Next project is a floor-mounted six-axis robot arm for spot welding and heavy handling. The customer is a car-body plant group that runs its robots three shifts a day and pays for every repair itself. They want 1,000 a year. The arm has to carry 185 kg at 3,060 mm reach, measured level from the swing axis to the wrist centre. Tool moments go up to 1,225 N m on the first two wrist axes and 706 N m on the last. Speeds from the floor up are 95, 85, 88, 120, 120 and 190°/s. The base must swing 180° each way, the wrist must bend 125° each way, and the tool must roll a full turn each way. Repeatability is ±0.5 mm.

It bolts to their floor plates: eight M20 at (±265, ±185) and (±185, ±265) mm from the swing axis. Tools fit ISO 9409-1-125-6-M10. Their controller cabinet stands apart and feeds 200 V motors, about 3 kW on average. Two 10 mm air lines and a 12-pole 24 V tool connection must run from the base to the elbow. Riggers move the arms by fork truck, with 140 × 50 mm forks that spread to a metre overall, so keep it under 1,500 kg. The hall has weld spatter and dust. Greasing must not mean opening covers, any motor must come off with the arm standing in the line, and a crash into an end stop should cost a cheap part, not a casting.

Aim for €26,000 to build, without the cabinet. We have our own turning, milling, sheet metal, welding and paint, and we buy from foundries for iron, steel and aluminium, forges, gear cutters, spring makers, moulders, extruders, heat treaters and platers, plus the usual drive, bearing and cable suppliers.

**Design reasoning**

**1. What the load asks of the arm**

I number the axes J1 to J6 from the floor up.

- The payload weighs 185 × 9.81 = 1,815 N. With the forearm level it hangs 1,660 + 235 = 1,895 mm from J3, which makes 3,440 N m. With forearm and wrist, J3 holds about 5,850 N m (estimate, to be tested).
- At J2, payload and links together make about 12,200 N m (estimate).
- J1 carries no weight moment on a level floor. Bringing the payload alone to 95°/s in one second at 3.25 m takes 185 × 3.25² × 1.66 = 3,240 N m.

**2. Holding up the shoulder**

A 30 N m motor through 211:1 would need 12,200 / 211 = 58 N m, so J2 needs help.

- A counterweight 0.5 m behind the joint would weigh 6,000 / (9.81 × 0.5) = 1,220 kg. That breaks the mass limit.
- A gas cylinder is lighter, but its charge and seals become the operator's upkeep.
- I choose three nested steel springs in a cast barrel, pulled by a rod on a 235 mm crank. At 76° forward they pull 28.6 kN on a 232 mm lever, or 6.6 kN m. At worst J2 is left with 6,200 N m.

The J3 drive sits at the elbow. A parallel linkage would bring its weight down to the turret, but adds a link and greased pivots to maintain.

**3. Six drives from two motors**

Each joint turns on a cycloidal reducer whose own pair of bearings is the joint bearing; J5 adds a ball bearing on its far side. The low backlash serves repeatability. The supplier must confirm the bearings' tilting capacity. J1 to J3 share a 30 N m, 3,000 rpm motor, and J4 to J6 a 12 N m, 4,000 rpm one, so the plant stocks two spares.

| Axis | Needs, N m | Reducer rated / peak, N m | Whole ratio | Motor torque, N m |
|---|---|---|---|---|
| J1 | 3,240 for one second, payload alone | 3,100 / 7,800 | 182 | 18 of 30 |
| J2 | 6,200 | 4,900 / 12,250 | 211 | 29 of 30 |
| J3 | 5,850 | 4,400 / 11,000 | 201 | 29 of 30 |
| J4 | 1,225 | 1,225 / 3,060 | 170 | 7 of 12 |
| J5 | 1,225 | 1,225 / 3,060 | 132 | 9 of 12 |
| J6 | 706 | 706 / 1,750 | 95 | 7 of 12 |

**4. Keeping weight out of the wrist**

Three 15 kg motors at the wrist would add 45 × 9.81 × 1.66 = 730 N m to J3, which has none to spare. They go behind the elbow gearbox, close to the J3 axis, and drive through concentric shafts of 50, 35 and 20 mm. No cable passes the wrist, so it can roll a full turn each way.

The forearm is cast in A356 aluminium, 144 mm outside and 118 mm inside. The payload bends the rear of the tube with 1,815 × 1.43 / 0.000161 = 16 MPa. Iron would add about 24 kg per metre of tube.

Spiral, lapped bevel gears would run faster but cost more. I use straight milled teeth and keep them below 5 m/s. Spur gears at the motors take part of the ratio, so the J5 pair runs at π × 0.075 × 21 = 4.9 m/s.

The back of the hand is a vee, so that it clears the wrist's neck at 125°.

**5. A full swing, and crashes that stay cheap**

A fixed J1 stop loses the width of nose and buffer: 56 mm at 272 mm radius, or 12° each way. The stop therefore slides 64 mm each way in a trough in the base, and J1 gets its 180°. A tube welded to each end of the slider folds in a crash that way.

J1, J2 and J3 each have a polyurethane buffer on a pressed-in S355 pin. By estimate the pin bears a stalled J3 drive (77 kN) and yields at 145 kN. It has a puller thread and is renewed after a crash.

**6. Cables, air and lifting**

The J1 reducer is hollow, with a pipe of 104 mm bore for the harness. The riser twists 180° in 0.65 m, about 280° a metre. The makers must confirm that its cables and single cores bear this. The harness climbs the lower arm under a steel cover. Air and tool signals run in a 70 mm hose on the left side to a bracket at the elbow. Angled outlets there turn the air along the forearm and the signals upward. Straight ones would face the forearm joint, 15 to 40 mm away, too close for a straight plug.

Two steel pockets on the turret, 188 × 68 mm inside and 820 mm apart, take the forks.

**7. How the pieces are made**

- **Base, turret, lower arm, elbow casing, wrist and hand housings, balancer barrel and front plate:** sand-cast ductile iron. At 1,000 a year patterns pay off, and welded boxes would need far more hours. The shapes have draft, cored rooms and raised pads, so most of the surface stays as cast.
- **Forearm:** sand-cast round a core, with both ends turned.
- **Gears:** 16MnCr5, hobbed or milled, case-hardened and ground; the bevel teeth are only smoothed.
- **Drive shafts:** 42CrMo4. The two tubes are ground only at seats and running tracks, the J6 bar all along.
- **Sheet covers and brackets:** S235 and S355, laser-cut and, where they need it, bent with inside radii of one thickness.
- **Stopper, rod eye and hand cheek:** cut from S355 plate and machined.
- **Pins, balancer rod, cross shafts, pipe, tool flange, wrist adapter, spring disc, spacers, rod bush, spring guide, round wrist cover:** turned.
- **Fork pockets and crash tubes:** sawn from S235 hollow section and tube, then welded to their plates and to the stopper.
- **Balancer springs:** coiled wire of 24, 19 and 14 mm with ground ends, shot-peened.
- **Bought:** motors, reducers, bearings, seals, buffers, clamps, plugs, cables and four D cells that keep the encoder counts.

**8. Assembly**

1. Screw the harness tray under the bare base. Fit centre pipe, stopper, J1 reducer and centre gear.
2. Lower the turret on two guide studs, bolt it, and fit the J1 motor.
3. Fit the J2 reducer, lower arm and J2 motor.
4. Build the elbow casing with shafts, forearm and J4 reducer on the bench. Hang it on the arm and fit the J3 motor.
5. Build the wrist on the bench. As it goes on, turn the J5 and J6 shafts through their motors' openings until their keys enter. Then fit the three motors.
6. Lay the harness, close the clamps, and fit the panel and covers.
7. Close the balancer in a guarded press. Pin it on with the lower arm upright.
8. Add the fork pockets, grease, and set each axis's zero with a two-pin gauge.

**9. Service**

Grease nipples and outlets are on the outside. Every motor comes off by its flange screws and takes its pinion or input gear with it. Its brake leaves too, so the arm must be propped first. It needs bolt-on locks at J2 and J3 that also hold against the balancer, and a stand for the tool; their strength has to be worked out. The D cells change from outside the base panel.

**10. Check against the brief**

- **Payload 185 kg:** not shown for holding with the load's centre at the tool face: 29 of 30 N m leaves 2 to 3%, and the links' weights are estimates; lifting takes about 36 N m for seconds at a time. Missed for steady holding with the centre at the 1,225 N m limit, 0.675 m from the wrist centre: that adds 1,815 × 0.44 = 800 N m, and J2 and J3 then ask 33 N m. Even at the tool face they stand at 127% and 133% of their reducers' rated torque. Working always in that pose would cost over half of the reducers' rated life. J1 to J3 need a 3,000 rpm motor of about 40 N m, a fifth above those 33 to cover its extra weight and the estimates, and no wider than now, since J3's has only 5 mm to J6's. The reducers' life must be worked out.
- **Reach 3,060 mm:** missed by 30 mm. The links add up to 3,062 mm, but J2 stops at 76° forward, which leaves 312 + 1,043 + 1,675 = 3,030 mm level. The shoulder must move 30 mm forward, with the balancer's pivot: 342 + 1,043 + 1,675 = 3,060 mm.
- **Wrist moments:** met at J6, and for holding at J4 and J5. The tool's moments equal the reducers' ratings, and at J4 and J5 the hand's own weight comes on top. The weaker of the two, J5, holds 12 × 132 = 1,584 N m at its motor's rating; the 359 N m left over would carry 359 / (9.81 × 0.235) = 156 kg at the tool face, far more than the hand weighs. The reducers bear 3,060 N m at peak, but going over their rating shortens their life, which needs a sum with the hand included.
- **Speeds:** met. J2 allows 3,000 × 6 / 211 = 85.3°/s, J3 89.6, J4 141, J5 182 and J6 253. J1's spur gears have 34 and 94 teeth and allow 98.6°/s at 3,000 rpm; 33 and 95 teeth on the same centres would give only 94.7°/s. The controller holds J1 to 95°/s, to spare the crash tubes.
- **Swing ±180°, tool roll ±360°:** met. The stopper's 64 mm less the 56 mm leaves J1 8 mm, or 1.7°, past 180°; J6 has no stop.
- **Wrist bend ±125°:** to be tested. The cast faces clear by only about 2.5 mm. Their tolerances must be worked out, and the vee cut deeper if they can close that gap.
- **Repeatability and average power:** to be tested. Both motor types are 200 V, as asked.
- **Three shifts a day:** not shown. The lives of reducers, gears and harness must be worked out.
- **Mass:** met as drawn, 1,350 of 1,500 kg; the larger motors come on top.
- **Floor plate, tool face, forks:** met. The eight M20 holes and six M10 threads on 125 mm are where asked; the forks spread to 820 + 140 = 960 mm.
- **Air and signals to the elbow:** missed for air, met for signals. All three outlets open into free space; a 24 mm signal plug clears the bracket's sheet by 15.5 − 12 = 3.5 mm. But each air line runs as two 6 × 4 mm hoses, with half the bore area of a 10 × 8 mm tube. Single 10 × 8 mm hoses must replace them, their twist in the riser, their tightest bends and their room in the 34 mm clamps tested first.
- **Spatter and dust:** to be tested.
- **Greasing with covers closed:** met.
- **Motor change in the line:** to be tested.
- **Crash cost:** to be tested. Stop lugs and pin sockets may yield locally and need inspection afterwards. At J2 the stretched-out payload alone brings 0.5 × 185 × 2.98² × 1.48² = 1,800 J, and the pin takes up about 2,200; the links' share must be added and the pin, its socket and lug enlarged to suit. Missed at J5: it has no stop, so castings meet past 125°. It needs a renewable buffer.
- **€26,000:** not costed; quotes are needed before release. Iron castings, two motor types, one reducer type for J4 and J5, and straight bevel teeth serve it.

One more weak spot: the balancer springs rely on shot-peening. Without it they would work at about 0.92 of their endurance limit over a full stroke, with it at about 0.75.

The larger motors, the shoulder's move, J2's larger stop pin, J5's buffer, the single air hoses, and the locks and stand for a motor change are not in the model that follows. They hold up its release.

design.py (build123d, millimetres) builds the pieces and their assembly, and ends with product, the parts list, where each made piece names the folder of its shop programs. Its other words: bodies: what moves as one, the first standing still; joins: how the copies of a body hold; joints: a tree, each at 0 in the pose drawn; stops: copies that meet at the end of a range; loops: pins that close a linkage; couples: gears, screws, belts and cables; followers: pushed along until they touch; springs: their two ends; order: each copy with the way it comes from, and how far; show: about six seconds of the product at work; stands: false if it is held, hung or bolted down; mounted: what a wall, door or bench holds; pushed: stays until it is moved on; yearly: how many are made in a year; spec: the ratings, loads, sizes and flows of such a product; drives: what moves each axis; tools: tool points with their payload; harnesses: wires and cables with their ends, holds and runs, cut to length; tolerances: datums, sizes and fits that matter, by piece. Part 1 of 5:

FILE: design.py
"""Six-axis heavy payload arm: 185 kg at 3,060 mm reach, with spring balancer, fork pockets and dress hose."""
import math
from collections import namedtuple
from functools import cache

from build123d import *


X, Y, Z = Vector(1, 0, 0), Vector(0, 1, 0), Vector(0, 0, 1)

# Machined features of a casting. "out" points away from the metal; places are in the piece's own frame.
Facing = namedtuple("Facing", "name at out")
Seat = namedtuple("Seat", "name at out d depth chamfered", defaults=(True,))
Spigot = namedtuple("Spigot", "name at out d height")
Groove = namedtuple("Groove", "name at out d width")  # for a circlip; at: the bearing's face
Holes = namedtuple("Holes", "name points out d depth kind spot sink runout", defaults=("drill", 0, 0, 3))  # kind: drill, point (drawn with its cone), flat, tap or ream; sink: the mouth's chamfer; runout: pitches drilled past a thread
# Families of pieces
Reducer = namedtuple("Reducer", "length carrier pilot flange flange_from flange_to case_screws output_screws spigot hollow well well_depth")
Motor = namedtuple("Motor", "side screw_circle screw spigot stator brake cap rotor shaft shaft_length draw_bolt plug")
Plug = namedtuple("Plug", "size poles socket spout height length")
Gear = namedtuple("Gear", "module teeth start width bore hub length recess nest collar", defaults=(0, None, None))  # diameter and depth of a seat in the bore's mouth; diameter and end of a collar on the hub
Mitre = namedtuple("Mitre", "module teeth face hub bore key_bore")
Bracket = namedtuple("Bracket", "plane path width t holes notch", defaults=(None,))  # notch: length and width cut from the first leg's far corner
Bearing = namedtuple("Bearing", "code bore outside width")
Seal = namedtuple("Seal", "shaft outside width")
Shaft = namedtuple("Shaft", "seat stock bore start end ground tight hard")  # the last three: stretches along the forearm
Spring = namedtuple("Spring", "outside wire coils free hand step")  # step: how many steps its seats stand above the outer spring's


def sin(degrees):
    return math.sin(math.radians(degrees))


def cos(degrees):
    return math.cos(math.radians(degrees))


def plane_at(origin, out, x=None):
    return Plane(origin, x_dir=x or (Y if abs(Vector(out).normalized().X) > 0.999 else X), z_dir=out)


def frame(origin, out=Z, x=None):
    return plane_at(origin, out, x).location


def ring(origin, out, radius, count, start=0):
    """Evenly spaced points round an axis."""
    plane = plane_at(origin, out)
    return [plane.from_local_coords((radius * cos(start + 360 * k / count), radius * sin(start + 360 * k / count))) for k in range(count)]


def pair(middle, way, half):
    return [Vector(middle) + Vector(way).normalized() * half * side for side in (-1, 1)]


def sleeve(bore, outside, start, end, edge=0.5):
    """Profile of a ring, by its radii, with broken edges."""
    return [(bore, start + edge), (bore + edge, start), (outside - edge, start), (outside, start + edge), (outside, end - edge), (outside - edge, end), (bore + edge, end), (bore, end - edge)]


def band(bore, outside, start, end):
    return [(bore, start), (outside, start), (outside, end), (bore, end)]


def shifted(points, by):
    return [Vector(p) + by for p in points]


def point(place, *local):
    return (place * Pos(Vector(*local))).position


def way(place, *local):
    return point(place, Vector(*local).normalized()) - place.position


# ---------------------------------------------------------------- axes
SHOULDER_OFFSET, SHOULDER_HEIGHT = 312, 670
LOWER_ARM, ELBOW_OFFSET, FOREARM, FLANGE_DISTANCE = 1075, 225, 1660, 235
LEAN, DROOP, WRIST_BEND = 60, 14, 35
J2_RANGE, J3_RANGE, J5_RANGE = (-60, 76), (-76, 138), (-125, 125)  # J3 against the lower arm, 0 square to it

SHOULDER = Vector(-SHOULDER_OFFSET, 0, SHOULDER_HEIGHT)
ARM = Pos(SHOULDER) * Rot(0, LEAN, 0)  # z up the lower arm, x to its rear
FORE = ARM * Pos(0, 0, LOWER_ARM) * Rot(0, -LEAN - DROOP - 90, 0) * Pos(ELBOW_OFFSET, 0, 0)  # z along the forearm, x up
WRIST = FORE * Pos(0, 0, FOREARM)
HAND = WRIST * Rot(0, -WRIST_BEND, 0)
ELBOW = Vector(-ELBOW_OFFSET, 0, 0)  # J3 in the forearm's frame
FIXED = Location()

LEAD_IN, SPOT_HEIGHT, DRAFT = 0.8, 8, 1.5
EDGE_BREAK, RIM_BREAK = 0.5, 0.8  # chamfers on cut edges that a hand meets, and where a faced pad ends on cast skin
CLEARANCE = {3: 3.4, 4: 4.5, 5: 5.5, 6: 6.6, 8: 9, 10: 11, 12: 13.5, 16: 17.5, 20: 24}
PITCH = {3: 0.5, 4: 0.7, 5: 0.8, 6: 1, 8: 1.25, 10: 1.5, 12: 1.75, 16: 2, 33: 2}
HEAD = {3: 5.5, 4: 7, 5: 8.5, 6: 10, 8: 13, 10: 16, 12: 18, 16: 24}
SOCKET = {3: 2.5, 4: 3, 5: 4, 6: 5, 8: 6, 10: 8, 12: 10, 16: 14}
KEYS = {20: (6, 6, 3.5), 24: (8, 7, 4), 35: (10, 6, 3.5), 50: (14, 6, 3.5)}  # DIN 6885: width, height, depth in the shaft
TIGHT, SLIP = 0.006, 0.02  # ball bearings: the inner ring is pressed on (k6, over size on the radius), the outer ring slides in (H7, over size on the diameter)
GRIP = 0.02  # a drawn cup's seat (N6) is under size on the radius
FIXTURE_HOLE = 8.5  # holds a casting on the machine's table
# Circlips, DIN 472 in bores (over 80: slim SB snap rings) and DIN 471 on shafts: the groove's diameter and width, the ring's thickness and breadth
CIRCLIPS = {47: (49.5, 1.85, 1.75, 4.4), 62: (65, 2.15, 2, 5.5), 80: (83.5, 2.65, 2.5, 7), 85: (86.8, 2.7, 2.5, 3.4), 100: (101.8, 2.7, 2.5, 3.4)}
SHAFT_CIRCLIPS = {20: (19, 1.3, 1.2, 2.6), 35: (33, 1.6, 1.5, 3.9), 50: (47, 2.15, 2, 5.1)}
GLAND_WIDTH, GLAND_DEPTH = 4, 2.4  # squeezes a 3 mm O-ring by 20%
EARTH_WASHER_T, RING_TERMINAL_T = 0.7, 1
STUD_TERMINAL = EARTH_WASHER_T + 5.2  # the panel's terminal lies on its stud's first nut


def zero_hole(at, out):
    """Both links of each joint have one; a two-pin gauge enters the pair only at the axis's zero, where the encoder is set"""
    return Holes("zero hole", [Vector(at)], out, 6, 8, "ream")


# ---------------------------------------------------------------- bought drives (radii; screws are size, count, circle)
J1_REDUCER = Reducer(120, 165, 195, 228, 50, 100, (16, 30, 211), (12, 24, 140), 70, 62, 81, 42)
J2_REDUCER = Reducer(125, 140, 160, 185, 17, 47, (12, 24, 172), (12, 30, 118), 90, 0, 28.5, 75)
J3_REDUCER = Reducer(115, 132, 150, 175, 17, 45, (12, 24, 162), (12, 30, 112), 85, 0, 28.5, 75)
WRIST_REDUCER = Reducer(87, 76, 88, 108, 22, 44, (8, 16, 98), (10, 12, 62), 45, 23, 27.5 + SLIP / 2, 36)
J6_REDUCER = Reducer(62, 64, 75, 95, 16, 32, (8, 12, 85), (8, 12, 52), 20, 0, 27.5 + SLIP / 2, 36)
SPIGOT_HEIGHT = 5
FACE_SEALS = {J1_REDUCER: 156, J2_REDUCER: 99, J3_REDUCER: 99, WRIST_REDUCER: 71.5}  # O-rings in the carriers' faces
LARGE_PLUG, SMALL_PLUG, ENCODER_PLUG = Plug("M40", 6, 18, 13, 22, 52), Plug("M23", 6, 11, 9, 18, 34), Plug("M17", 8, 8, 7, 18, 34)
LARGE_MOTOR = Motor(174, 100, 12, 57.15, 165, 45, 55, 52, 35, 70, 12, LARGE_PLUG)
SMALL_MOTOR = Motor(130, 72.5, 8, 55, 155, 42, 43, 35, 24, 45, 8, SMALL_PLUG)
SHAFT_SHOULDER = 10  # from a motor's flange face
MOTOR_FLANGE_T, SOCKET_HEIGHT = 18, 10
MOTOR_PAD, J1_MOTOR_PAD, WRIST_MOTOR_PAD = 178, 192, 132

# The hard stops of J1, J2 and J3: a pin of soft steel, pressed deep into its casting, carries a polyurethane buffer on a thinner neck
# The worst stall, 77 kN at J3, bends the neck with 245 MPa. In a crash it yields at 145 kN, takes up 2.2 kJ before it reaches 240 kN, and is then renewed.
# Forearm and payload bring 1.7 kJ at full speed. Lugs and sockets bear the 240 kN.
STOP_PIN_D, STOP_SOCKET, STOP_COLLAR_R, STOP_COLLAR_T, STOP_ROOT, STOP_BEAD_R, STOP_BEAD_T = 50, 70, 28, 3, 3, 21.5, 5
STOP_BOSS_R, BUFFER_BORE, BUFFER_R, BUFFER_LENGTH, BUFFER_STRETCH = 48, 20, 32, 32, 0.5

# ---------------------------------------------------------------- base
FOOT, FOOT_THICKNESS, FOOT_PAD, FOOT_RELIEF = 610, 36, 160, 6
ANCHOR_FAR, ANCHOR_NEAR = 265, 185
J1_SEAT, BASE_TOP, BASE_CEILING = 165, 208, 128
BASE_DRUM = [(0, 30), (270, 30), (260, BASE_TOP, 16), (0, BASE_TOP)]
BASE_WELL = [(0, BASE_TOP), (209, BASE_TOP), (206, BASE_TOP - 3), (202, 158, 5), (174, 158), (170, J1_SEAT), (0, J1_SEAT)]
BASE_ROOM = [(0, -20), (250, -20), (240, BASE_CEILING, 30), (56, BASE_CEILING, 14), (54, J1_SEAT + 10), (0, J1_SEAT + 10)]
BASE_RIB = [(235, 12), (403, 10), (235, 205)]
PANEL_X, TUNNEL_HALF, TUNNEL_TOP, TUNNEL_WALL, TUNNEL_ROOF = 360, 150, 200, 20, 22
PIPE_R, PIPE_BORE, PIPE_FLANGE, PIPE_FLANGE_T, PIPE_TOP, PIPE_GLAND, PIPE_TRACK = 60, 52, J1_REDUCER.spigot, 14, 372, 4, 26
PIPE_FOOT = J1_SEAT - SPIGOT_HEIGHT - PIPE_FLANGE_T  # one bore takes the pipe's flange and, over it, the reducer's pilot
J1_SEAL, J1_SEAL_TOP = Seal(115, 150, 12), 365
# The turret's buffer pushes the J1 stopper along a trough, so that J1 turns 180 degrees each way; at 182 a tube on the stopper meets the trough's end wall
# The tube bears a stall, 29 kN. In a crash it folds at 110 kN (130 at most) and takes up 5.9 kJ in 54 mm, where the stretched arm brings 5 to 6; the pin's 2.2 kJ are in reserve.
# The nose bears 360 kN, and the plate holds the ledge down against 40 kN.
STOPPER_X, STOPPER_TRAVEL, STOPPER_T, STOPPER_PLAY = 272, 64, 70, 1
STOPPER_LENGTH, STOPPER_LEDGE, STOPPER_FOOT, STOPPER_HEIGHT, STOPPER_NOSE = 130, 21, 36, 72, 48
CRUSH_D, CRUSH_WALL, CRUSH_LENGTH, CRUSH_AT = 33.7, 3.2, 80, Vector(-8, 0, STOPPER_FOOT / 2)
STOPPER_PAD, STOPPER_PAD_TOP = (194, 354, -112, 112), 212
TROUGH, TROUGH_END, TROUGH_WALL = (STOPPER_T + STOPPER_PLAY / 2, 320, STOPPER_LEDGE + STOPPER_PLAY), STOPPER_LENGTH / 2 + CRUSH_LENGTH + STOPPER_TRAVEL, 58
STOPPER_AT = Vector(STOPPER_X, 0, STOPPER_PAD_TOP - TROUGH[2])
TROUGH_BEAM = [(STOPPER_PAD[3], STOPPER_PAD_TOP), (STOPPER_PAD[3], STOPPER_PAD_TOP - 1), (122, STOPPER_PAD_TOP - 1, 8), (140, STOPPER_AT.Z + STOPPER_FOOT, 12),
               (TROUGH_END + TROUGH_WALL + 1, STOPPER_AT.Z + STOPPER_FOOT), (TROUGH_END + TROUGH_WALL + 1, 176), (125, 142)]  # one half: y, z
STOPPER_PLATE, STOPPER_PLATE_T, STOPPER_PLATE_AT = (66, 210), 15, Vector(320, 0, STOPPER_PAD_TOP)
STOPPER_SCREWS = [STOPPER_PLATE_AT + Vector(8, y) for y in (-78, -26, 26, 78)]
J1_DRAIN, J1_DRAIN_MOUTH = Vector(18, -278, 143), Vector(18, -118, J1_SEAT)  # spent grease leaves under the reducer
BASE_COVER, BASE_COVER_T, BASE_COVER_AT, BASE_COVER_HOLES = (250, 140), 3, Vector(0, 278, 115), (220, 112)
HAND_HOLE, HAND_HOLE_ROOF = (-80, 80, 52, 158), 18  # a forearm passes, to lay the J1 loop; its roof falls inward at this angle
BASE_COVER_SCREWS = [p for at in pair(BASE_COVER_AT, X, BASE_COVER_HOLES[0] / 2) for p in pair(at, Z, BASE_COVER_HOLES[1] / 2)]
TRAY_R, TRAY_T, TRAY_TOP, TRAY_TABS = 245, 3, 12, (550, 50)  # the harness's J1 loop glides on this sheet
TRAY_SCREWS = ring(Z * TRAY_TOP, Z, 263, 4)
TUNNEL_END = 235
BASE_EARTH = [Vector(TUNNEL_END, y, 156) for y in (-112, -84)]
ANCHORS = [Vector(a * sx, b * sy, FOOT_THICKNESS - 2) for a, b in ((ANCHOR_FAR, ANCHOR_NEAR), (ANCHOR_NEAR, ANCHOR_FAR)) for sx in (-1, 1) for sy in (-1, 1)]
OPEN_ANCHOR_SEATS = [Vector(p.X, p.Y, FOOT_THICKNESS) for p in ANCHORS if p.X < 0]  # the trough hangs over the rear four
PANEL_T = 3
PANEL_SCREWS = [Vector(PANEL_X, y, z) for y in (-139, 139) for z in (35, 103, 171)]
BASE_CUTS = [
    Holes("fixture holes", [p for side in (-1, 1) for p in pair((0, 292 * side, FOOT_THICKNESS), X, 115)], Z, FIXTURE_HOLE, FOOT_THICKNESS, sink=EDGE_BREAK),
    Facing("foot pads", (0, 0, 0), -Z),
    Facing("reducer seat", (0, 0, J1_SEAT), Z),
    Facing("stopper pad", (0, 0, STOPPER_PAD_TOP), Z),
    Seat("pipe seat", (0, 0, J1_SEAT), Z, 2 * PIPE_FLANGE, J1_SEAT - PIPE_FOOT),
    Holes("anchor holes", ANCHORS, Z, CLEARANCE[20], FOOT_THICKNESS, spot=40, sink=EDGE_BREAK),
    Holes("reducer threads", ring((0, 0, J1_SEAT), Z, *J1_REDUCER.output_screws[:0:-1]), Z, 12, 24, "tap"),
    Holes("panel threads", PANEL_SCREWS, X, 6, 14, "tap"),
    Holes("stopper threads", STOPPER_SCREWS, Z, 16, 39, "tap"),
    Holes("J1 grease way", [J1_DRAIN_MOUTH], Z, 10, J1_SEAT - J1_DRAIN.Z),
    Holes("J1 grease way", [J1_DRAIN], -Y, 12, J1_DRAIN_MOUTH.Y - J1_DRAIN.Y + 6, "point"),
    Holes("J1 grease outlet", [J1_DRAIN], -Y, 16, 28, "tap"),
    Holes("cover threads", BASE_COVER_SCREWS, Y, 6, 12, "tap"),
    Holes("tray threads", TRAY_SCREWS, -Z, 6, 12, "tap"),
    Holes("earth threads", BASE_EARTH, X, 6, 14, "tap"),
    zero_hole((-262, 0, 175), -X),
]
# Places on the connector panel (y, z)
POWER_SOCKET, SIGNAL_SOCKET, BATTERY_BOX, BOARD_PLACE, EARTH_STUD = (-100, 100), (-45, 76), (76, 136), (80, 58), (-8, 34)
PANEL_AIR, PANEL_IO = [(-61, 158), (-29, 146)], (3, 158)
BOARD_SIZE, BOARD_HOLES, BOARD_T, BOARD_STANDOFF = (70, 44), (60, 34), 1.6, 8
SOCKETS = {POWER_SOCKET: ((35, 108), (32, 130)), SIGNAL_SOCKET: ((35, 60), (32, 83))}  # cut-out and holes of bulkhead housings, sizes 24B and 10B
BATTERY_SIDE, BATTERY_HOLES, CELL_LENGTH, CELL_PITCH = 76, 92, 61.5, 36
BATTERY_FIXINGS = [(side * BATTERY_HOLES / 2, -30 * side) for side in (-1, 1)]
CLINCH_NUTS = {4: (5.4, 7.9, 2), 6: (8.7, 11, 4)}  # hole, body, height
PANEL_BRACKET_SCREWS = [Vector(PANEL_X, 6, z) for z in (66, 106)]

# ---------------------------------------------------------------- turret
DECK_R, DECK_BOTTOM, DECK_TOP, DECK_HALF = 280, J1_SEAT + J1_REDUCER.flange_to, 312, 295
DECK_FRONT, DECK_REAR, DECK_UNDER, WALL_FOOT = -245, 302, 274, DECK_TOP - 22
DECK_DISC = [(0, DECK_BOTTOM), (232, DECK_BOTTOM), (236, 270), (DECK_R, 270, 8), (DECK_R - 3, DECK_TOP - 1, 14), (180, DECK_TOP - 1, 16), (160, 350, 20), (112, 350, 10), (100, PIPE_TOP, 8), (0, PIPE_TOP)]
DECK_PLAN = [(DECK_FRONT, -DECK_HALF, 25), (DECK_REAR, -DECK_HALF, 14), (DECK_REAR, DECK_HALF, 70), (DECK_FRONT, DECK_HALF, 25), (DECK_FRONT, 225, 25), (-150, 180, 30), (-150, -180, 30), (DECK_FRONT, -225, 25)]
J1_GEAR_ROOM, J1_GEAR_CEILING = 152, 327
J1_MOTOR = Vector(0, 192, 445)
J1_PEDESTAL = [(0, WALL_FOOT), (97, WALL_FOOT), (97, DECK_TOP - 2), (75, DECK_TOP + 2, 10), (75, 402, 12), (92, 416), (0, 416)]
J2_OUTPUT = -85  # y of the face that carries the lower arm
J2_CASE = J2_OUTPUT + J2_REDUCER.flange_to
MOTOR_GAP = 65  # from a main reducer's back to its motor's face
J2_MOTOR = J2_OUTPUT + J2_REDUCER.length + MOTOR_GAP
SHOULDER_DRUM = [(0, J2_CASE), (189, J2_CASE), (192, J2_CASE + 6), (203, J2_CASE + 6, 6), (200, 72, 40), (150, 135, 16), (0, 135)]
SHOULDER_LEG = [(-462, 560), (-330, 425, 150), (-225, WALL_FOOT), (-124, WALL_FOOT), (-124, 660)]
SHOULDER_LEG_Y, SHOULDER_LEG_POCKET = (-26, 116), [(-420, 552), (-312, 441, 130), (-214, DECK_TOP + 3, 14), (-146, DECK_TOP + 3, 14), (-146, 630)]
PIVOT = Vector(315, -115, 660)  # middle of the balancer's trunnions
PIVOT_INNER, PIVOT_OUTER, PIVOT_BOSS, PIN_D = 142, 195, 58, 45
RIGHT_WALL = [(-140, WALL_FOOT), (298, WALL_FOOT), (298, 560, 40), (366, 630, 40), (352, 762, 60), (40, 785, 200), (-190, 812), (-140, 700)]
RIGHT_WALL_Y, LEFT_CHEEK_Y = (34, 72), (-292, -262)
MOTOR_ARCH = [(-88, 280), (112, 280), (112, 722, 60), (-88, 722, 60)]
CABLE_ARCH = [(165, 280), (268, 280), (268, 520, 40), (165, 520, 40)]
LEFT_CHEEK = [(-10, WALL_FOOT), (298, WALL_FOOT), (298, 540, 60), (372, 640, 30), (322, 728, 45), (-10, 505, 40)]
PANEL_DEPTH = 6  # sunk panels leave rims along the cheek's edges and round the motor arch
CHEEK_PANEL = [(22, 338, 16), (270, 338, 16), (270, 420, 16), (114, 420, 20), (114, 548, 10), (22, 486, 20)]
WALL_PANELS = [[(138, 548, 14), (246, 548, 14), (246, 730, 14), (138, 730, 14)], [(-124, 786, 7), (-48, 777, 7), (-106, 716, 7)]]
REAR_WEB = [(-280, WALL_FOOT), (55, WALL_FOOT), (55, 560), (-40, 452, 50), (-190, 452, 50), (-280, 560)]  # y, z
J1_BUFFER, J2_BUFFER = Vector(-STOPPER_X, 0, 270), Vector(-195, -33, 180)  # under the deck, and on the lower arm
J1_STOP_BOSS = [(0, 0), (STOP_BOSS_R, 0), (STOP_BOSS_R, 96, 16), (0, 96)]
J2_STOP_ANGLES, J2_STOP_REACH, J2_STOP_Y = (-21, 132), 292, ((-28, 20), (-28, 34))  # faces of the stop lugs, forward from upright
POCKET, POCKET_LENGTH, POCKET_WALL, POCKET_TOP = (200, 80), 640, 6, 402
POCKET_PLATE, POCKET_PLATE_T, POCKET_SCREW_Z, POCKET_SCREW_X = (460, 120), 15, 293, (-195, -65, 65, 195)
# The turret's 26 M16 screws go all round the J1 reducer's flange and clamp it with 2,500 kN; an emergency stop lifts the worst one with 15 kN
UNDER_WALLS, IN_PINION_ROOM = (6, 9, 12, 13), (7, 8)  # places in the flange's ring of 30
J1_FLANGE_HOLES = ring((0, 0, 0), Z, *J1_REDUCER.case_screws[:0:-1])
TURRET_SCREWS = [p + Z * (DECK_TOP - 3) for k, p in enumerate(J1_FLANGE_HOLES) if k not in UNDER_WALLS + IN_PINION_ROOM]
PINION_ROOM_SCREWS = [J1_FLANGE_HOLES[k] + Z * (DECK_BOTTOM + 12) for k in IN_PINION_ROOM]
SCREW_SEAT_D, SCREW_SEAT_HEIGHT = 26, 20
TURRET_DOWEL = Vector(211 * cos(270), 211 * sin(270), DECK_TOP)
SIDE_COVER_Y, SIDE_COVER_FOOT = -365, 409
SIDE_COVER_SCREWS = [Vector(x, -268, SIDE_COVER_FOOT) for x in (-135, -70)]
HOSE_FOOT, HOSE_CLAMP_SCREW = Vector(272, 190, 335), 58
J2_PORT = SHOULDER + Vector(0, 135, 128)
J1_PORTS = [Vector(134 * cos(a), 134 * sin(a), 350) for a in (235, 305)]

# Harness clamps: bore, foot's middle, out from the foot, along the bundle
MAIN_BUNDLE, ARM_BUNDLE, WRIST_BUNDLE, SCREEN_BUNDLE, J2_BUNDLE = 34, 25, 20, 19, 14
CLAMP_WALL, CLAMP_LENGTH = 8, 28
BASE_CLAMP = (MAIN_BUNDLE, Vector(200, 29, 86), -Y, -X)
SCREEN_CLAMP = (SCREEN_BUNDLE, Vector(274, 29, 80), -Y, -X)
RISER_CLAMP = (MAIN_BUNDLE, Vector(15, 88, 682), -Y, X)
TURRET_CLAMP = (MAIN_BUNDLE, Vector(150, -15, 384), Z, X)
J2_CLAMP = (J2_BUNDLE, Vector(-J1_MOTOR_PAD / 2, 228, 429), -X, Z)
SHOULDER_CLAMP = (ARM_BUNDLE, Vector(-130, SIDE_COVER_Y + 4, 500), Y, -X)
HARNESS_X, ARM_PAD_Y = -70, -305
ARM_CLAMPS = [(ARM_BUNDLE, Vector(HARNESS_X, ARM_PAD_Y, z), -Y, Z) for z in (372, 855)]
ELBOW_CLAMP = (ARM_BUNDLE, Vector(2, -332, 170), X, Z)
NOSE_CLAMP = (ARM_BUNDLE, Vector(-142, -104, 260), Z, Vector(-3, 4, 0))
GEARBOX_CLAMP = (WRIST_BUNDLE, Vector(-10, 141, 185), Y, -Z)


def clamp_screws(clamp):
    bore, foot, out, along = clamp
    return pair(foot, out.cross(along), bore / 2 + CLAMP_WALL)


def motor_screws(motor, origin, out):
    return ring(origin, out, motor.screw_circle, 4, 45)


def pin_screws(origin, out):
    return ring(origin, out, 35, 4, 45)


DECK_FIXTURE = [Vector(x, y) for x, y in ((-228, -270), (-228, -245), (-228, 270), (-228, 245), (165, 272), (225, 255), (235, -235), (205, -235))]
TURRET_CUTS = [
    Holes("fixture holes", shifted(DECK_FIXTURE, Z * DECK_TOP), Z, FIXTURE_HOLE, 42, sink=EDGE_BREAK),
    Holes("lower mouths of the fixture holes", shifted(DECK_FIXTURE, Z * DECK_UNDER), -Z, FIXTURE_HOLE, 2, sink=EDGE_BREAK),
    Holes("fixture holes", [Vector(x, RIGHT_WALL_Y[1], z) for x, z in ((-40, 760), (60, 750), (170, 745), (170, 680))], Y, FIXTURE_HOLE, 40, sink=EDGE_BREAK),
    Facing("J1 reducer face", (0, 0, DECK_BOTTOM), -Z),
    Seat("J1 reducer pilot", (0, 0, DECK_BOTTOM), -Z, 2 * J1_REDUCER.pilot, 22),
    Seat("centre gear bearing seat", (0, 0, J1_GEAR_CEILING), -Z, 165 + SLIP, 18),
    Seat("oil seal seat", (0, 0, J1_GEAR_CEILING + 18), -Z, J1_SEAL.outside, J1_SEAL_TOP - J1_GEAR_CEILING - 18),
    Facing("J1 motor face", J1_MOTOR, Z),
    Seat("J1 motor pilot", J1_MOTOR, Z, 2 * LARGE_MOTOR.spigot, 22),
    Holes("J1 case screw holes", [Vector(p.X, p.Y, DECK_BOTTOM) for p in TURRET_SCREWS + PINION_ROOM_SCREWS], -Z, CLEARANCE[16], 64),
    Holes("J1 case screw seats", shifted(TURRET_SCREWS + PINION_ROOM_SCREWS, Z * SCREW_SEAT_HEIGHT), Z, SCREW_SEAT_D, SCREW_SEAT_HEIGHT, "flat"),
    Holes("spring pin hole", [TURRET_DOWEL], Z, 10, 50),
    Seat("stop pin socket", J1_BUFFER, -Z, STOP_PIN_D, STOP_SOCKET),
    zero_hole(J1_BUFFER + Vector(-STOP_BOSS_R, 0, 45), -X),
    zero_hole(SHOULDER + Vector(-203, -15, 0), -X),
    Holes("equipment threads", [Vector(x, LEFT_CHEEK_Y[0], z) for x in (140, 260) for z in (450, 530)], -Y, 10, 16, "tap", sink=EDGE_BREAK),
    Holes("equipment threads", pair((296, 0, 345), Y, 16), X, 10, 12, "tap", sink=EDGE_BREAK),
    Holes("J1 motor threads", motor_screws(LARGE_MOTOR, J1_MOTOR, Z), Z, 12, 24, "tap"),
    Holes("J1 grease inlet", J1_PORTS[:1], Z, 6, 26, "tap"),
    Holes("J1 vent", J1_PORTS[1:], Z, 12, 28, "tap"),
    Holes("side cover threads", SIDE_COVER_SCREWS, Z, 8, 16, "tap"),
    Holes("clamp threads", clamp_screws(TURRET_CLAMP), Z, 6, 14, "tap"),
    Holes("hose clamp threads", pair(HOSE_FOOT, Y, HOSE_CLAMP_SCREW), Z, 6, 14, "tap"),
    Facing("J2 reducer face", SHOULDER + Y * J2_CASE, -Y),
    Seat("J2 reducer pilot", SHOULDER + Y * J2_CASE, -Y, 2 * J2_REDUCER.pilot, 40),
    Holes("J2 case threads", ring(SHOULDER + Y * J2_CASE, Y, *J2_REDUCER.case_screws[:0:-1]), -Y, 12, 24, "tap"),
    Facing("J2 motor face", SHOULDER + Y * J2_MOTOR, Y),
    Seat("J2 motor pilot", SHOULDER + Y * J2_MOTOR, Y, 2 * LARGE_MOTOR.spigot, 40),
    Holes("J2 motor threads", motor_screws(LARGE_MOTOR, SHOULDER + Y * J2_MOTOR, Y), Y, 12, 24, "tap"),
    Holes("J2 grease inlet", [J2_PORT], Y, 6, 12, "tap"),
    Holes("J2 grease way", [J2_PORT], Y, 5, 58),
    Holes("clamp threads", clamp_screws(J2_CLAMP), -X, 6, 14, "tap"),
    *[cut for out in (-Y, Y) for cut in (
        Facing("pivot boss", PIVOT + out * PIVOT_OUTER, out),
        Seat("pivot bore", PIVOT + out * PIVOT_OUTER, out, PIN_D, PIVOT_OUTER - PIVOT_INNER + 4),
        Holes("pivot pin threads", pin_screws(PIVOT + out * PIVOT_OUTER, out), out, 8, 16, "tap"),
        Holes("fork pocket threads", [Vector(x, 0, POCKET_SCREW_Z) + out * DECK_HALF for x in POCKET_SCREW_X], out, 16, 28, "tap"))],
]

# ---------------------------------------------------------------- lower arm
ARM_ROWS = [  # z, x front, x rear, y outer, y inner
    (20, -168, 168, -198, -94), (140, -176, 146, -238, -94), (250, -177, 108, -277, -95), (350, -176, 88, -297, -105), (470, -174, 78, -300, -133),
    (600, -172, 72, -300, -166), (740, -171, 70, -300, -189), (860, -170, 82, -299, -208), (960, -167, 122, -296, -222), (1050, -160, 158, -292, -226)]
ARM_CORNER, ARM_WALL, ARM_ROOM_Z = 30, 12, (80, 1000)
J3_OUTPUT, ARM_OUTER = -215, -300
J2_HUB, J3_HUB, J2_FLOOR, J3_FLOOR = 185, 178, -125, -260
J2_HUB_FACE, J2_HUB_SLANT = -204, 18  # the shoulder hub's outer face leans out toward the arm
CRANK, EAR_R, EAR_Y = 235, 52, (-200, -143)
EAR_WEB = [(120, -128), (CRANK + 20, -42), (CRANK + 26, 40), (128, 150, 120), (70, 300), (40, 100)]
BUFFER_LUG = [(-243, 130, 40), (-160, 130, 14), (-62, 200, 12), (-62, 236, 12), (-243, 228, 44)]
BUFFER_RIB = (-200, -70, 172, 200)  # inside the arm, behind that lug
J3_BUFFER = Vector(-50, -200, 859)
ARM_REAR_PAD, ARM_EARTH = Vector(82, -226, 520), Vector(HARNESS_X + 32, ARM_PAD_Y, 556)
ARM_REAR_SCREWS = pair(ARM_REAR_PAD, Y, 20)
ARM_COVER_Z, ARM_COVER_HALF, ARM_COVER_Y = (400, 830), 52, -366
ARM_COVER_SCREWS = [p for z in (430, 800) for p in pair((HARNESS_X, ARM_PAD_Y, z), X, 72)]
ARM_STRAP_SCREWS = pair((HARNESS_X, ARM_PAD_Y, 888), X, 76)
HOSE_PAD_X, HOSE_ARM_Z = -178, 615
ARM_HOSE_SCREWS = pair((HOSE_PAD_X, -238, HOSE_ARM_Z), Y, 18)
ELBOW_HUB = Vector(0, 0, LOWER_ARM)
ARM_PORTS = [Vector(0, J2_FLOOR - 8, 62), ELBOW_HUB + Vector(0, J3_FLOOR - 8, 62)]
ARM_FIXTURE = 58
ARM_PLUGS = pair(Y * (J2_FLOOR - 8), X, ARM_FIXTURE) + pair(ELBOW_HUB + Y * (J3_FLOOR - 8), X, ARM_FIXTURE)  # they close the fixture holes
LOWER_ARM_CUTS = [
    Holes("fixture holes", pair((0, J2_OUTPUT - 14, 0), X, ARM_FIXTURE), Y, FIXTURE_HOLE, 36),
    Holes("fixture holes", pair(ELBOW_HUB + Y * (J3_OUTPUT - 14), X, ARM_FIXTURE), Y, FIXTURE_HOLE, 42),
    Holes("plug threads", ARM_PLUGS, -Y, 10, 13, "tap", sink=EDGE_BREAK),
    *[cut for hub, face, floor, unit in ((Vector(), J2_OUTPUT, J2_FLOOR, J2_REDUCER), (ELBOW_HUB, J3_OUTPUT, J3_FLOOR, J3_REDUCER)) for cut in (
        Facing("reducer face", hub + Y * face, Y),
        Seat("reducer pilot", hub + Y * face, Y, 2 * unit.spigot, SPIGOT_HEIGHT + 2),
        Holes("output screw holes", ring(hub + Y * floor, Y, *unit.output_screws[:0:-1]), -Y, CLEARANCE[12], face - floor + 2, spot=20))],
    Facing("ear, inner face", (CRANK, EAR_Y[1], 0), Y),
    Facing("ear, outer face", (CRANK, EAR_Y[0], 0), -Y),
    Seat("rod pin bore", (CRANK, EAR_Y[0], 0), -Y, PIN_D, EAR_Y[1] - EAR_Y[0] + 7),
    Holes("rod pin threads", pin_screws((CRANK, EAR_Y[0], 0), -Y), -Y, 8, 16, "tap"),
    *[Seat("stop pin socket", mouth, Y, STOP_PIN_D, STOP_SOCKET) for mouth in (J2_BUFFER, J3_BUFFER)],
    zero_hole((-J2_HUB, -110, 0), -X),
    zero_hole(ELBOW_HUB + Vector(J3_HUB, -240, 0), X),
    Holes("earth thread", [ARM_EARTH], -Y, 6, 20, "tap"),
    Holes("equipment threads", ARM_REAR_SCREWS, X, 8, 24, "tap", sink=EDGE_BREAK),
    Holes("equipment threads", [ELBOW_HUB + Vector(142 * cos(a), ARM_OUTER - 2, 142 * sin(a)) for a in (125, 145)], -Y, 8, 14, "tap", sink=EDGE_BREAK),
    Holes("cover threads", ARM_COVER_SCREWS + ARM_STRAP_SCREWS, -Y, 8, 16, "tap"),
    Holes("clamp threads", [p for clamp in ARM_CLAMPS for p in clamp_screws(clamp)], -Y, 6, 20, "tap"),
    Holes("hose bracket threads", ARM_HOSE_SCREWS, -X, 8, 16, "tap"),
    Holes("grease outlets", ARM_PORTS, -Y, 12, 44, "tap"),
]

# ---------------------------------------------------------------- balancer: z from the trunnions toward the rod eye
ROD_PIN = point(ARM, CRANK, PIVOT.Y, 0)
BALANCER = frame(PIVOT, ROD_PIN - PIVOT, Y.cross(ROD_PIN - PIVOT))
ROD = BALANCER * Pos(0, 0, (ROD_PIN - PIVOT).length)  # origin in the eye
BARREL_R, BARREL_BORE, BARREL_REAR, BARREL_FRONT, FRONT_PLATE_T = 131, 120, -385, 280, 30
BARREL_FLANGE, BARREL_FLANGE_LENGTH, BARREL_SCREW_CIRCLE, TRUNNION_FACE = 274, 62, 135, 140
REAR_CAP_R, REAR_CAP_T, REAR_CAP_SCREW = 68, 4, 58
NEEDLE_BEARING = Bearing("HK4520", PIN_D, 52, 20)
ROD_D, ROD_THREAD, EYE_R, EYE_WIDTH, EYE_SHANK, EYE_SHANK_WIDTH, ROD_SHOULDER = 50, 33, 45, 48, 68, 58, -719
DISC_R, DISC_T, NUT_FLATS, NUT_HEIGHT, BUSH_D, BUSH_LENGTH = 112, 22, 50, 26, 64, 120
# Three nested springs with ground ends give 67 N/mm: 13.5 kN with the lower arm upright and 28.6 kN at full stroke.
# Of the 12.2 kN m that weight and payload ask of J2, they leave its drive 6.2 kN m at most, at any lean.
# With the curvature factor they work between 275 and 645 MPa over a full stroke, at whose end they are 60 mm from solid, as EN 13906-1 asks.
# That is 0.92 of what unpeened wire bears without end, and 0.75 on a reach of 60 degrees; shot-peened and set solid once, as their route asks, 0.75 and 0.63.
OUTER_SPRING, MIDDLE_SPRING, INNER_SPRING = Spring(232, 24, 11.25, 825, "right", 0), Spring(178, 19, 14.25, 770, "left", 1), Spring(134, 14, 19.25, 785, "right", 2)
DISC_STOP = -352  # the disc rests here while the rod is unpinned
SPRING_STEP = 6  # at both ends each spring stands round a step of this height
SPRING_GRIND = 0.2  # each spring is coiled this much longer at both ends
OUTER_PILOT, MIDDLE_PILOT, INNER_PILOT = (size.outside / 2 - size.wire - 0.5 for size in (OUTER_SPRING, MIDDLE_SPRING, INNER_SPRING))
GUIDE_LENGTH = 230  # a sleeve on the rod keeps the slim inner spring straight
ROD_WIPER = Seal(ROD_D, 56, 5)


def spring_ends(size):
    """Where a spring's two seats lie along the barrel."""
    return round((ROD_PIN - PIVOT).length + ROD_SHOULDER + SPRING_STEP * (size.step - 1), 2), BARREL_FRONT - SPRING_STEP * (size.step + 1)


def fitted_length(size):
    rear, front = spring_ends(size)
    return round(front - rear, 2)


BARREL_OUTSIDE = [(0, BARREL_REAR), (112, BARREL_REAR, 8), (BARREL_R, BARREL_REAR + 42, 20), (BARREL_R, BARREL_FRONT - 10), (0, BARREL_FRONT - 10)]
BARREL_ROOM = [(0, BARREL_REAR - 20), (46, BARREL_REAR - 20), (46, DISC_STOP), (62, DISC_STOP), (68, BARREL_REAR + 18, 4), (102, BARREL_REAR + 18, 8), (BARREL_BORE, BARREL_REAR + 50, 10), (BARREL_BORE, BARREL_FRONT + 20), (0, BARREL_FRONT + 20)]
BARREL_PORT = Vector(92, 0, BARREL_REAR)
BARREL_BOSSES = [Vector(BARREL_R + 16, 0, z) for z in (-295, 170)]  # for eyebolts DIN 580 M10: collar 25, shank 17
BARREL_CUTS = [
    Facing("front face", (0, 0, BARREL_FRONT), Z),
    Seat("front plate pilot", (0, 0, BARREL_FRONT), Z, 2 * BARREL_BORE + 6, 8),
    *[cut for out in (-Y, Y) for cut in (Facing("trunnion face", out * TRUNNION_FACE, out), Seat("trunnion bore", out * TRUNNION_FACE, out, NEEDLE_BEARING.outside - 2 * GRIP, 30))],
    Holes("front plate threads", ring((0, 0, BARREL_FRONT), Z, BARREL_SCREW_CIRCLE, 8, 22.5), Z, 12, 24, "tap"),
    Holes("rear cap threads", pair((0, 0, BARREL_REAR), Y, REAR_CAP_SCREW), -Z, 6, 14, "tap"),
    Holes("lifting thread", [BARREL_PORT], -Z, 12, 23, "tap"),
    Facing("sling bosses", BARREL_BOSSES[0], X),
    Holes("sling threads", BARREL_BOSSES, X, 10, 18, "tap"),
]
BUSH_PORT_OUT = (X + Y).normalized()
BUSH_PORT = BUSH_PORT_OUT * (BARREL_FLANGE / 2 - 0.2) + Z * FRONT_PLATE_T / 2
FRONT_PLATE_CUTS = [
    Holes("screw holes", ring((0, 0, FRONT_PLATE_T), Z, BARREL_SCREW_CIRCLE, 8, 22.5), Z, CLEARANCE[12], FRONT_PLATE_T + 1),
    Holes("grease way", [BUSH_PORT], BUSH_PORT_OUT, 10 - PITCH[10], (BARREL_FLANGE - BUSH_D) / 2 + 2),
    Holes("grease inlet", [BUSH_PORT], BUSH_PORT_OUT, 10, 10, "tap"),
]
EYE_PIN_HOLE = Holes("spring pin hole", [Vector(0, EYE_WIDTH / 2, -41)], Y, 10, EYE_WIDTH + 1)
ROD_EYE_CUTS = [
    Facing("shank end", (0, 0, -EYE_SHANK), -Z),
    *[cut for out in (Y, -Y) for cut in (Facing("side", out * EYE_WIDTH / 2, out), Seat("bearing bore", out * EYE_WIDTH / 2, out, NEEDLE_BEARING.outside - 2 * GRIP, EYE_WIDTH + 2))],
    Holes("rod thread", [Vector(0, 0, -EYE_SHANK)], -Z, ROD_THREAD, 50, "tap"),
    EYE_PIN_HOLE,
]

# ---------------------------------------------------------------- elbow casing and forearm
J3_CASE = J3_OUTPUT + J3_REDUCER.flange_to
J3_MOTOR = J3_OUTPUT + J3_REDUCER.length + MOTOR_GAP
ELBOW_DRUM = [(0, J3_CASE), (176, J3_CASE), (182, J3_CASE + 6), (179, -84, 30), (130, J3_MOTOR - 5, 10), (0, J3_MOTOR - 5)]
MOTOR_FACE, GEARBOX_FRONT, NOSE, NOSE_SPIGOT, NOSE_SPIGOT_HEIGHT, GEAR_DISTANCE = 115, 260, 372, 81, 10, 96
WRIST_MOTORS = {axis: Vector(GEAR_DISTANCE * cos(a), GEAR_DISTANCE * sin(a), MOTOR_FACE) for axis, a in (("J4", -57), ("J5", 45), ("J6", 135))}
GEARBOX_LEFT = -157
GEARBOX_PLAN = [(126, GEARBOX_LEFT, 30), (141, -10, 200), (141, 141, 34), (-138, 141, 40)]
GEARBOX_TAILS = [(MOTOR_FACE + 5, [(-268, -70, 40), (-268, GEARBOX_LEFT, 26)]), (GEARBOX_FRONT, [(-326, -70, 40), (-326, GEARBOX_LEFT, 26)])]
GEARBOX_NOSE = [(0, 240), (105, 240), (104, 334, 8), (127, 336, 5), (127, NOSE), (NOSE_SPIGOT, NOSE), (NOSE_SPIGOT, NOSE + NOSE_SPIGOT_HEIGHT), (0, NOSE + NOSE_SPIGOT_HEIGHT)]
GEARBOX_ROOM = [(106, -130, 20), (123, -10, 180), (123, 121, 20), (-131, 121, 24)]
GEARBOX_ROOM_TAILS = [(142, [(-260, -74, 24), (-260, -145, 12)]), (244, [(-302, -74, 24), (-302, -145, 12)])]
J3_STOP_ANGLES = (-9, 225)  # faces of the stop lugs, from forward round under the elbow
J3_LUG_TOP, J3_LUG_REACH = -195, 250
J3_LUG_PLAN = [(160, -15), (176, -15), (183, 0, 30), (J3_LUG_REACH, 0, 4), (J3_LUG_REACH, 9, 14), (165, 46)]  # radius, degrees behind the face
J3_LUG_COVE = [(-0.5, -0.5, 8), (2, -22), (2, 3), (-24, 3)]
J3_LUG_SECTION = [(156, J3_CASE + 1), (185, J3_CASE + 1, 8), (198, J3_LUG_TOP - 1), (J3_LUG_REACH + 2, J3_LUG_TOP - 1), (J3_LUG_REACH + 2, -142, 20), (170, -82), (156, -82)]  # radius, y
GEARBOX_BOSSES = [Vector(146, y, z) for y in (-60, 60) for z in (162, 218)]
FOREARM_SCREWS, FOREARM_FLANGE_R, FOREARM_FLANGE_T, BELL_MOUTH_R = (12, 12, 108), 126, 24, 112
FOREARM_WASHER, FOREARM_WASHER_T = (13, 20), 2  # ISO 7092, hardened: they keep the screw heads from sinking into the aluminium flange
J4_OUTPUT = 1402
BELL = J4_OUTPUT - WRIST_REDUCER.flange_to
TUBE_R, TUBE_BORE = 72, 59
FOREARM_OUTSIDE = [(FOREARM_FLANGE_R, NOSE), (FOREARM_FLANGE_R, NOSE + FOREARM_FLANGE_T), (96, NOSE + FOREARM_FLANGE_T), (96, 402), (86, 440, 20), (TUBE_R, 470, 60), (TUBE_R, 1195, 20), (80, 1208, 10), (82, 1240, 40), (117, 1278, 40), (118, 1345, 10), (BELL_MOUTH_R, BELL)]
FOREARM_ROOM = [(36, 423), (TUBE_BORE, 456, 30), (TUBE_BORE, 1236, 20), (41, 1262)]
FOREARM_PADS = [Vector(TUBE_R + 8, 0, z) for z in (635, 1100)]
GEARBOX_SEAL, J4_SEAL = Seal(50, 80, 8), Seal(65, 90, 10)  # they close the gearbox's bath and the wrist's toward the dry forearm
PILOT_FLOOR, REAR_BEARING_Z, FRONT_BEARING_Z, J6_BEARING_Z = NOSE + NOSE_SPIGOT_HEIGHT + 1, 400, 1282, 126
J4_SEAL_Z = FRONT_BEARING_Z - 12
FOREARM_REAR_SEATS = [(NOSE_SPIGOT + GLAND_WIDTH, NOSE), (NOSE_SPIGOT + GLAND_WIDTH, NOSE + GLAND_DEPTH), (NOSE_SPIGOT + 0.5, NOSE + GLAND_DEPTH), (NOSE_SPIGOT, NOSE + GLAND_DEPTH + 0.5),
                      (NOSE_SPIGOT, PILOT_FLOOR), (40 + LEAD_IN, PILOT_FLOOR), (40 + SLIP / 2, PILOT_FLOOR + LEAD_IN), (40 + SLIP / 2, REAR_BEARING_Z + 16), (36, REAR_BEARING_Z + 16)]
FOREARM_FRONT_SEATS = [(41, J4_SEAL_Z), (45, J4_SEAL_Z), (45, FRONT_BEARING_Z - LEAD_IN), (45 + LEAD_IN, FRONT_BEARING_Z), (50 + SLIP / 2, FRONT_BEARING_Z), (50 + SLIP / 2, 1311),
                       (52, 1313), (WRIST_REDUCER.pilot, 1313), (WRIST_REDUCER.pilot, BELL - 2), (WRIST_REDUCER.pilot + LEAD_IN, BELL)]
FOREARM_PORT = Vector(0, 118, J4_OUTPUT - WRIST_REDUCER.length)  # the wrist's first grease outlet, behind the J4 reducer
FOREARM_CUTS = [
    Groove("circlip groove", Z * REAR_BEARING_Z, -Z, *CIRCLIPS[80][:2]),
    Groove("circlip groove", Z * (FRONT_BEARING_Z + 18), Z, *CIRCLIPS[100][:2]),
    zero_hole((118, 0, 1330), X),
    Holes("equipment threads", [p for top in FOREARM_PADS for p in pair(top, Y, 18)], X, 8, 14, "tap", sink=EDGE_BREAK),
    Holes("grease way", [FOREARM_PORT], Y, 10 - PITCH[10], 36, "point"),
    Holes("grease outlet", [FOREARM_PORT], Y, 10, 14, "tap"),
    Holes("flange screw holes", ring((0, 0, NOSE), Z, *FOREARM_SCREWS[:0:-1], 15), -Z, CLEARANCE[12], FOREARM_FLANGE_T + 1),
    Holes("J4 case threads", ring((0, 0, BELL), Z, *WRIST_REDUCER.case_screws[:0:-1]), Z, 8, 20, "tap"),
]
ELBOW_BRACKET_SCREWS = pair((60, GEARBOX_LEFT, 170), Z, 16)
ELBOW_HOSE_SCREWS = pair((55, GEARBOX_LEFT, 228), X, 30)
WRIST_MOTOR_SCREWS = [p for at in WRIST_MOTORS.values() for p in motor_screws(SMALL_MOTOR, at, -Z) if math.hypot(p.X, p.Y) > 50]  # three each
J3_PORT = ELBOW + Vector(0, J3_MOTOR - 5, -104)
GEARBOX_PORTS = [Vector(68, 141, 160), Vector(-68, 141, 160)]
ELBOW_FIXTURE = [ELBOW + Vector(162 * cos(a), J3_CASE, 162 * sin(a)) for a in (157.5, 202.5, 247.5, 307.5)]
ELBOW_CASING_CUTS = [
    Holes("fixture counterbores", ELBOW_FIXTURE, -Y, 16, 26, "point"),
    Holes("fixture holes", ELBOW_FIXTURE, -Y, FIXTURE_HOLE, 110),
    Facing("forearm face", (0, 0, NOSE), Z),
    Spigot("forearm pilot", (0, 0, NOSE), Z, 2 * NOSE_SPIGOT - 0.08, NOSE_SPIGOT_HEIGHT),
    Holes("forearm threads", ring((0, 0, NOSE), Z, *FOREARM_SCREWS[:0:-1], 15), Z, 12, 24, "tap"),
    Facing("wrist motor face", (0, 0, MOTOR_FACE), -Z),
    *[Seat("wrist motor pilot", at, -Z, 2 * SMALL_MOTOR.spigot, 12) for at in WRIST_MOTORS.values()],
    Holes("wrist motor threads", WRIST_MOTOR_SCREWS, -Z, 8, 16, "tap"),
    Seat("J6 shaft opening", (0, 0, MOTOR_FACE), -Z, 41, 32),
    Seat("J6 shaft bearing seat", (0, 0, MOTOR_FACE), -Z, 47 + SLIP, J6_BEARING_Z + 14 - MOTOR_FACE),
    Groove("circlip groove", Z * J6_BEARING_Z, -Z, *CIRCLIPS[47][:2]),
    Facing("J3 reducer face", ELBOW + Y * J3_CASE, -Y),
    Seat("J3 reducer pilot", ELBOW + Y * J3_CASE, -Y, 2 * J3_REDUCER.pilot, 40),
    Holes("J3 case threads", ring(ELBOW + Y * J3_CASE, Y, *J3_REDUCER.case_screws[:0:-1]), -Y, 12, 25, "tap"),
    Facing("J3 motor face", ELBOW + Y * J3_MOTOR, Y),
    Seat("J3 motor pilot", ELBOW + Y * J3_MOTOR, Y, 2 * LARGE_MOTOR.spigot, 40),
    Holes("J3 motor threads", motor_screws(LARGE_MOTOR, ELBOW + Y * J3_MOTOR, Y), Y, 12, 24, "tap"),
    Holes("J3 grease inlet", [J3_PORT], Y, 6, 12, "tap"),
    Holes("J3 grease way", [J3_PORT], Y, 5, 39),
    Holes("gearbox grease inlet", GEARBOX_PORTS[:1], Y, 6, 24, "tap"),
    Holes("gearbox grease outlet", GEARBOX_PORTS[1:], Y, 12, 25, "tap"),
    Holes("bracket threads", ELBOW_BRACKET_SCREWS + ELBOW_HOSE_SCREWS, -Y, 8, 14, "tap"),
    Holes("clamp threads", clamp_screws(NOSE_CLAMP), Z, 6, 16, "tap"),
    Holes("clamp threads", clamp_screws(GEARBOX_CLAMP), Y, 6, 12, "tap"),
    Holes("equipment threads", GEARBOX_BOSSES, X, 10, 12, "tap", sink=EDGE_BREAK),
    zero_hole(ELBOW + Vector(0, -150, -182), -Z),
]

# ---------------------------------------------------------------- wrist: origin where J4, J5 and J6 meet
ADAPTER_T, ADAPTER_FLOOR, WRIST_FLANGE_R, WRIST_FLANGE_T, WRIST_SPIGOT = 26, 11, 96, 16, 73
WRIST_REAR = J4_OUTPUT + ADAPTER_T - FOREARM

WRIST_SCREWS = (10, 12, 85)
NECK_ROWS = [  # z, height, width, corner
    (WRIST_REAR + 10, 142, 142, 70), (-200, 133, 139, 62), (-178, 113, 133, 46), (-156, 101, 127, 34), (-130, 100, 121, 29), (-90, 100, 113, 26), (-50, 100, 106, 24), (-10, 100, 98, 22)]
WRIST_HEAD_R, WRIST_LEFT, WRIST_BOSS, WRIST_STEP, WRIST_STEP_R = 66, -58, 22, 12, 40.5
J5_SEAL = Seal(80, 95, 8)  # closes the hand's gear case toward the wrist housing
MITRE_SEAT, SHORT_MITRE_SEAT, J5_GEAR_SEAT, J5_PINION_SEAT = 47, 31, 42, 50  # from each bevel gear's apex to its bearing
BEVEL_OPENING = 80
J5_ZERO = (X - Z).normalized()
J5_OUTPUT = 149
J5_CASE = J5_OUTPUT - WRIST_REDUCER.flange_to
WRIST_HEAD = [(0, WRIST_LEFT - WRIST_BOSS), (38, WRIST_LEFT - WRIST_BOSS), (38, WRIST_LEFT - WRIST_STEP), (WRIST_STEP_R, WRIST_LEFT - WRIST_STEP), (WRIST_STEP_R, WRIST_LEFT), (46, WRIST_LEFT),
              (WRIST_HEAD_R, WRIST_LEFT + 5, 8), (WRIST_HEAD_R, 41, 4), (108, 56, 10), (108, J5_CASE), (0, J5_CASE)]
WRIST_HOUSING_CUTS = [
    Facing("J5 reducer face", Y * J5_CASE, Y),
    Seat("J5 reducer pilot", Y * J5_CASE, Y, 2 * WRIST_REDUCER.pilot, 44),
    Seat("J5 gear bearing seat", Y * 61, Y, 85 + SLIP, 61 - J5_GEAR_SEAT),
    Seat("J5 gear opening", Y * 61, Y, BEVEL_OPENING, 26, False),
    Groove("J5 gear circlip groove", Y * (J5_GEAR_SEAT + 13), Y, *CIRCLIPS[85][:2]),
    Holes("J5 case threads", ring(Y * J5_CASE, Y, *WRIST_REDUCER.case_screws[:0:-1]), Y, 8, 20, "tap"),
    Holes("fixture holes", ring(Y * J5_CASE, Y, WRIST_REDUCER.case_screws[2], 8)[4:] + [Vector(98, J5_CASE, 0)], Y, 6.75, 58),
    Facing("left face", Y * WRIST_LEFT, -Y),
    Spigot("support bearing journal", Y * (WRIST_LEFT - WRIST_STEP), -Y, 75 + 2 * TIGHT, WRIST_BOSS - WRIST_STEP),
    Spigot("seal land", Y * WRIST_LEFT, -Y, J5_SEAL.shaft, WRIST_STEP),
    Seat("cross shaft bearing seat", Y * (WRIST_LEFT - WRIST_BOSS), -Y, 62 + SLIP, WRIST_BOSS - WRIST_LEFT - MITRE_SEAT),
    Groove("cross shaft circlip groove", -Y * (MITRE_SEAT + 18), -Y, *CIRCLIPS[62][:2]),
    Facing("flange face", Z * WRIST_REAR, -Z),
    Spigot("flange pilot", Z * WRIST_REAR, -Z, 2 * WRIST_SPIGOT - 0.08, 4),
    Seat("J5 pinion bearing bore", Z * (WRIST_REAR - 4), -Z, 85 + SLIP, 4 - WRIST_REAR - J5_PINION_SEAT),
    Seat("J5 pinion opening", -Z * J5_PINION_SEAT, -Z, BEVEL_OPENING, 32, False),
    zero_hole(J5_ZERO * WRIST_REDUCER.flange + Y * 72, J5_ZERO),
    Holes("flange screw holes", ring(Z * WRIST_REAR, Z, *WRIST_SCREWS[:0:-1], 15), -Z, CLEARANCE[10], WRIST_FLANGE_T + 1),
]
LAY_SHAFT_Z, TOOL_FLANGE_T, TOOL_FLANGE_R = 110, 17, 80
J6_OUTPUT = FLANGE_DISTANCE - TOOL_FLANGE_T
J6_CASE = J6_OUTPUT - J6_REDUCER.flange_to
HAND_SIDE = [(0, 62, 38), (100, 141, 10), (100, J6_CASE - 5), (-100, J6_CASE - 5), (-100, 141, 10)]  # x, z: its back is a vee, whose cast faces clear the neck at both ends of the swing
HAND_FRONT = [(-56, -103, 20), (56, -103, 20), (99, -30, 90), (99, 40, 90), (84, J5_OUTPUT - 5), (-84, J5_OUTPUT - 5), (-99, 40, 90), (-99, -30, 90)]
GEAR_CASE_Y, GEAR_CASE_Z, GEAR_CASE_HALF, GEAR_CASE_FLOOR, GEAR_COVER_T = (-109, -61), (-73, 177), 73, -81, 8
GEAR_CASE_CORNER, GEAR_COVER_EDGE = 22, 4
GEAR_COVER_SCREWS = [Vector(x, GEAR_CASE_Y[0], z) for x in (-59, 59) for z in (-58, 58, 162)]
CHEEK_R, CHEEK_T, CHEEK_HALF = 112, 19.4, 82  # 20 mm plate, ground on both faces
# Four screws round each dowel clamp the cheek to the hand, so that friction carries J5's torque and the dowels only locate
CHEEK_SCREW, CHEEK_SCREW_PITCH, CHEEK_DOWELS = 12, (24, 28), pair((0, J5_OUTPUT, 148), X, 52)
CHEEK_SCREWS = [p for dowel in CHEEK_DOWELS for at in pair(dowel, X, CHEEK_SCREW_PITCH[0] / 2) for p in pair(at, Z, CHEEK_SCREW_PITCH[1] / 2)]
ROUND_COVER_SCREWS, ROUND_COVER_T, ROUND_COVER_ROOM = ring(Y * (J5_OUTPUT + CHEEK_T), Y, 95, 4, 45), 16, 77
WRIST_INLET, WRIST_OUTLET = Vector(30, GEAR_CASE_Y[0] - GEAR_COVER_T, LAY_SHAFT_Z), Vector(-99, 10, 157)  # for grease; this outlet lies behind the J6 reducer
HAND_HOUSING_CUTS = [
    Facing("J6 reducer face", Z * J6_CASE, Z),
    Seat("J6 reducer pilot", Z * J6_CASE, Z, 2 * J6_REDUCER.pilot, 31),
    Seat("J6 gear bearing seat", Z * (J6_CASE - 31), Z, 62 + SLIP, J6_CASE - 31 - LAY_SHAFT_Z - SHORT_MITRE_SEAT),
    Groove("J6 gear circlip groove", Z * (LAY_SHAFT_Z + SHORT_MITRE_SEAT + 9), Z, *CIRCLIPS[62][:2]),
    Holes("J6 case threads", ring(Z * J6_CASE, Z, *J6_REDUCER.case_screws[:0:-1], 15), Z, 8, 16, "tap", runout=2),  # two of them end close to the lay gear's room
    Facing("cheek face", Y * J5_OUTPUT, Y),
    Holes("cheek threads", CHEEK_SCREWS, Y, CHEEK_SCREW, 24, "tap"),
    Holes("cheek dowel holes", CHEEK_DOWELS, Y, 8, 14, "ream"),
    Facing("gear cover face", Y * GEAR_CASE_Y[0], -Y),
    Seat("support bearing seat", Y * GEAR_CASE_FLOOR, -Y, 95 + SLIP, 24),
    Seat("lay shaft bearing seat", Vector(0, GEAR_CASE_FLOOR, LAY_SHAFT_Z), -Y, 62 + SLIP, -GEAR_CASE_FLOOR - MITRE_SEAT),
    Groove("lay shaft circlip groove", Vector(0, -MITRE_SEAT - 18, LAY_SHAFT_Z), -Y, *CIRCLIPS[62][:2]),
    Holes("gear cover threads", GEAR_COVER_SCREWS, -Y, 6, 14, "tap"),
    Holes("grease way", [WRIST_OUTLET], -X, 5, 30),
    Holes("grease outlet", [WRIST_OUTLET], -X, 6, 10, "tap"),
    zero_hole((99, 0, 160), X),
]
TOOL_CIRCLE, TOOL_PILOT = 62.5, 80  # ISO 9409-1-125-6-M10

# ---------------------------------------------------------------- gears, shafts and bearings
B61826, B61912, B6006, B61807 = Bearing("61826", 130, 165, 18), Bearing("61912", 60, 85, 13), Bearing("6006", 30, 55, 13), Bearing("61807", 35, 47, 7)
B6007, B6010, B6013, B61815 = Bearing("6007-2RS", 35, 62, 14), Bearing("6010-2RS", 50, 80, 16), Bearing("6013", 65, 100, 18), Bearing("61815", 75, 95, 10)
B6204, B16007 = Bearing("6204", 20, 47, 14), Bearing("16007", 35, 62, 9)
BACKLASH, BEVEL_BACKLASH, BEVEL_CROWN = 0.12, 0.06, 0.015
RECESS_R = {24: 16, 35: 24}  # for a pinion's end washer, by its bore
J1_GEAR_PILOT = (136, 5)  # centres the centre gear on the reducer's input gear
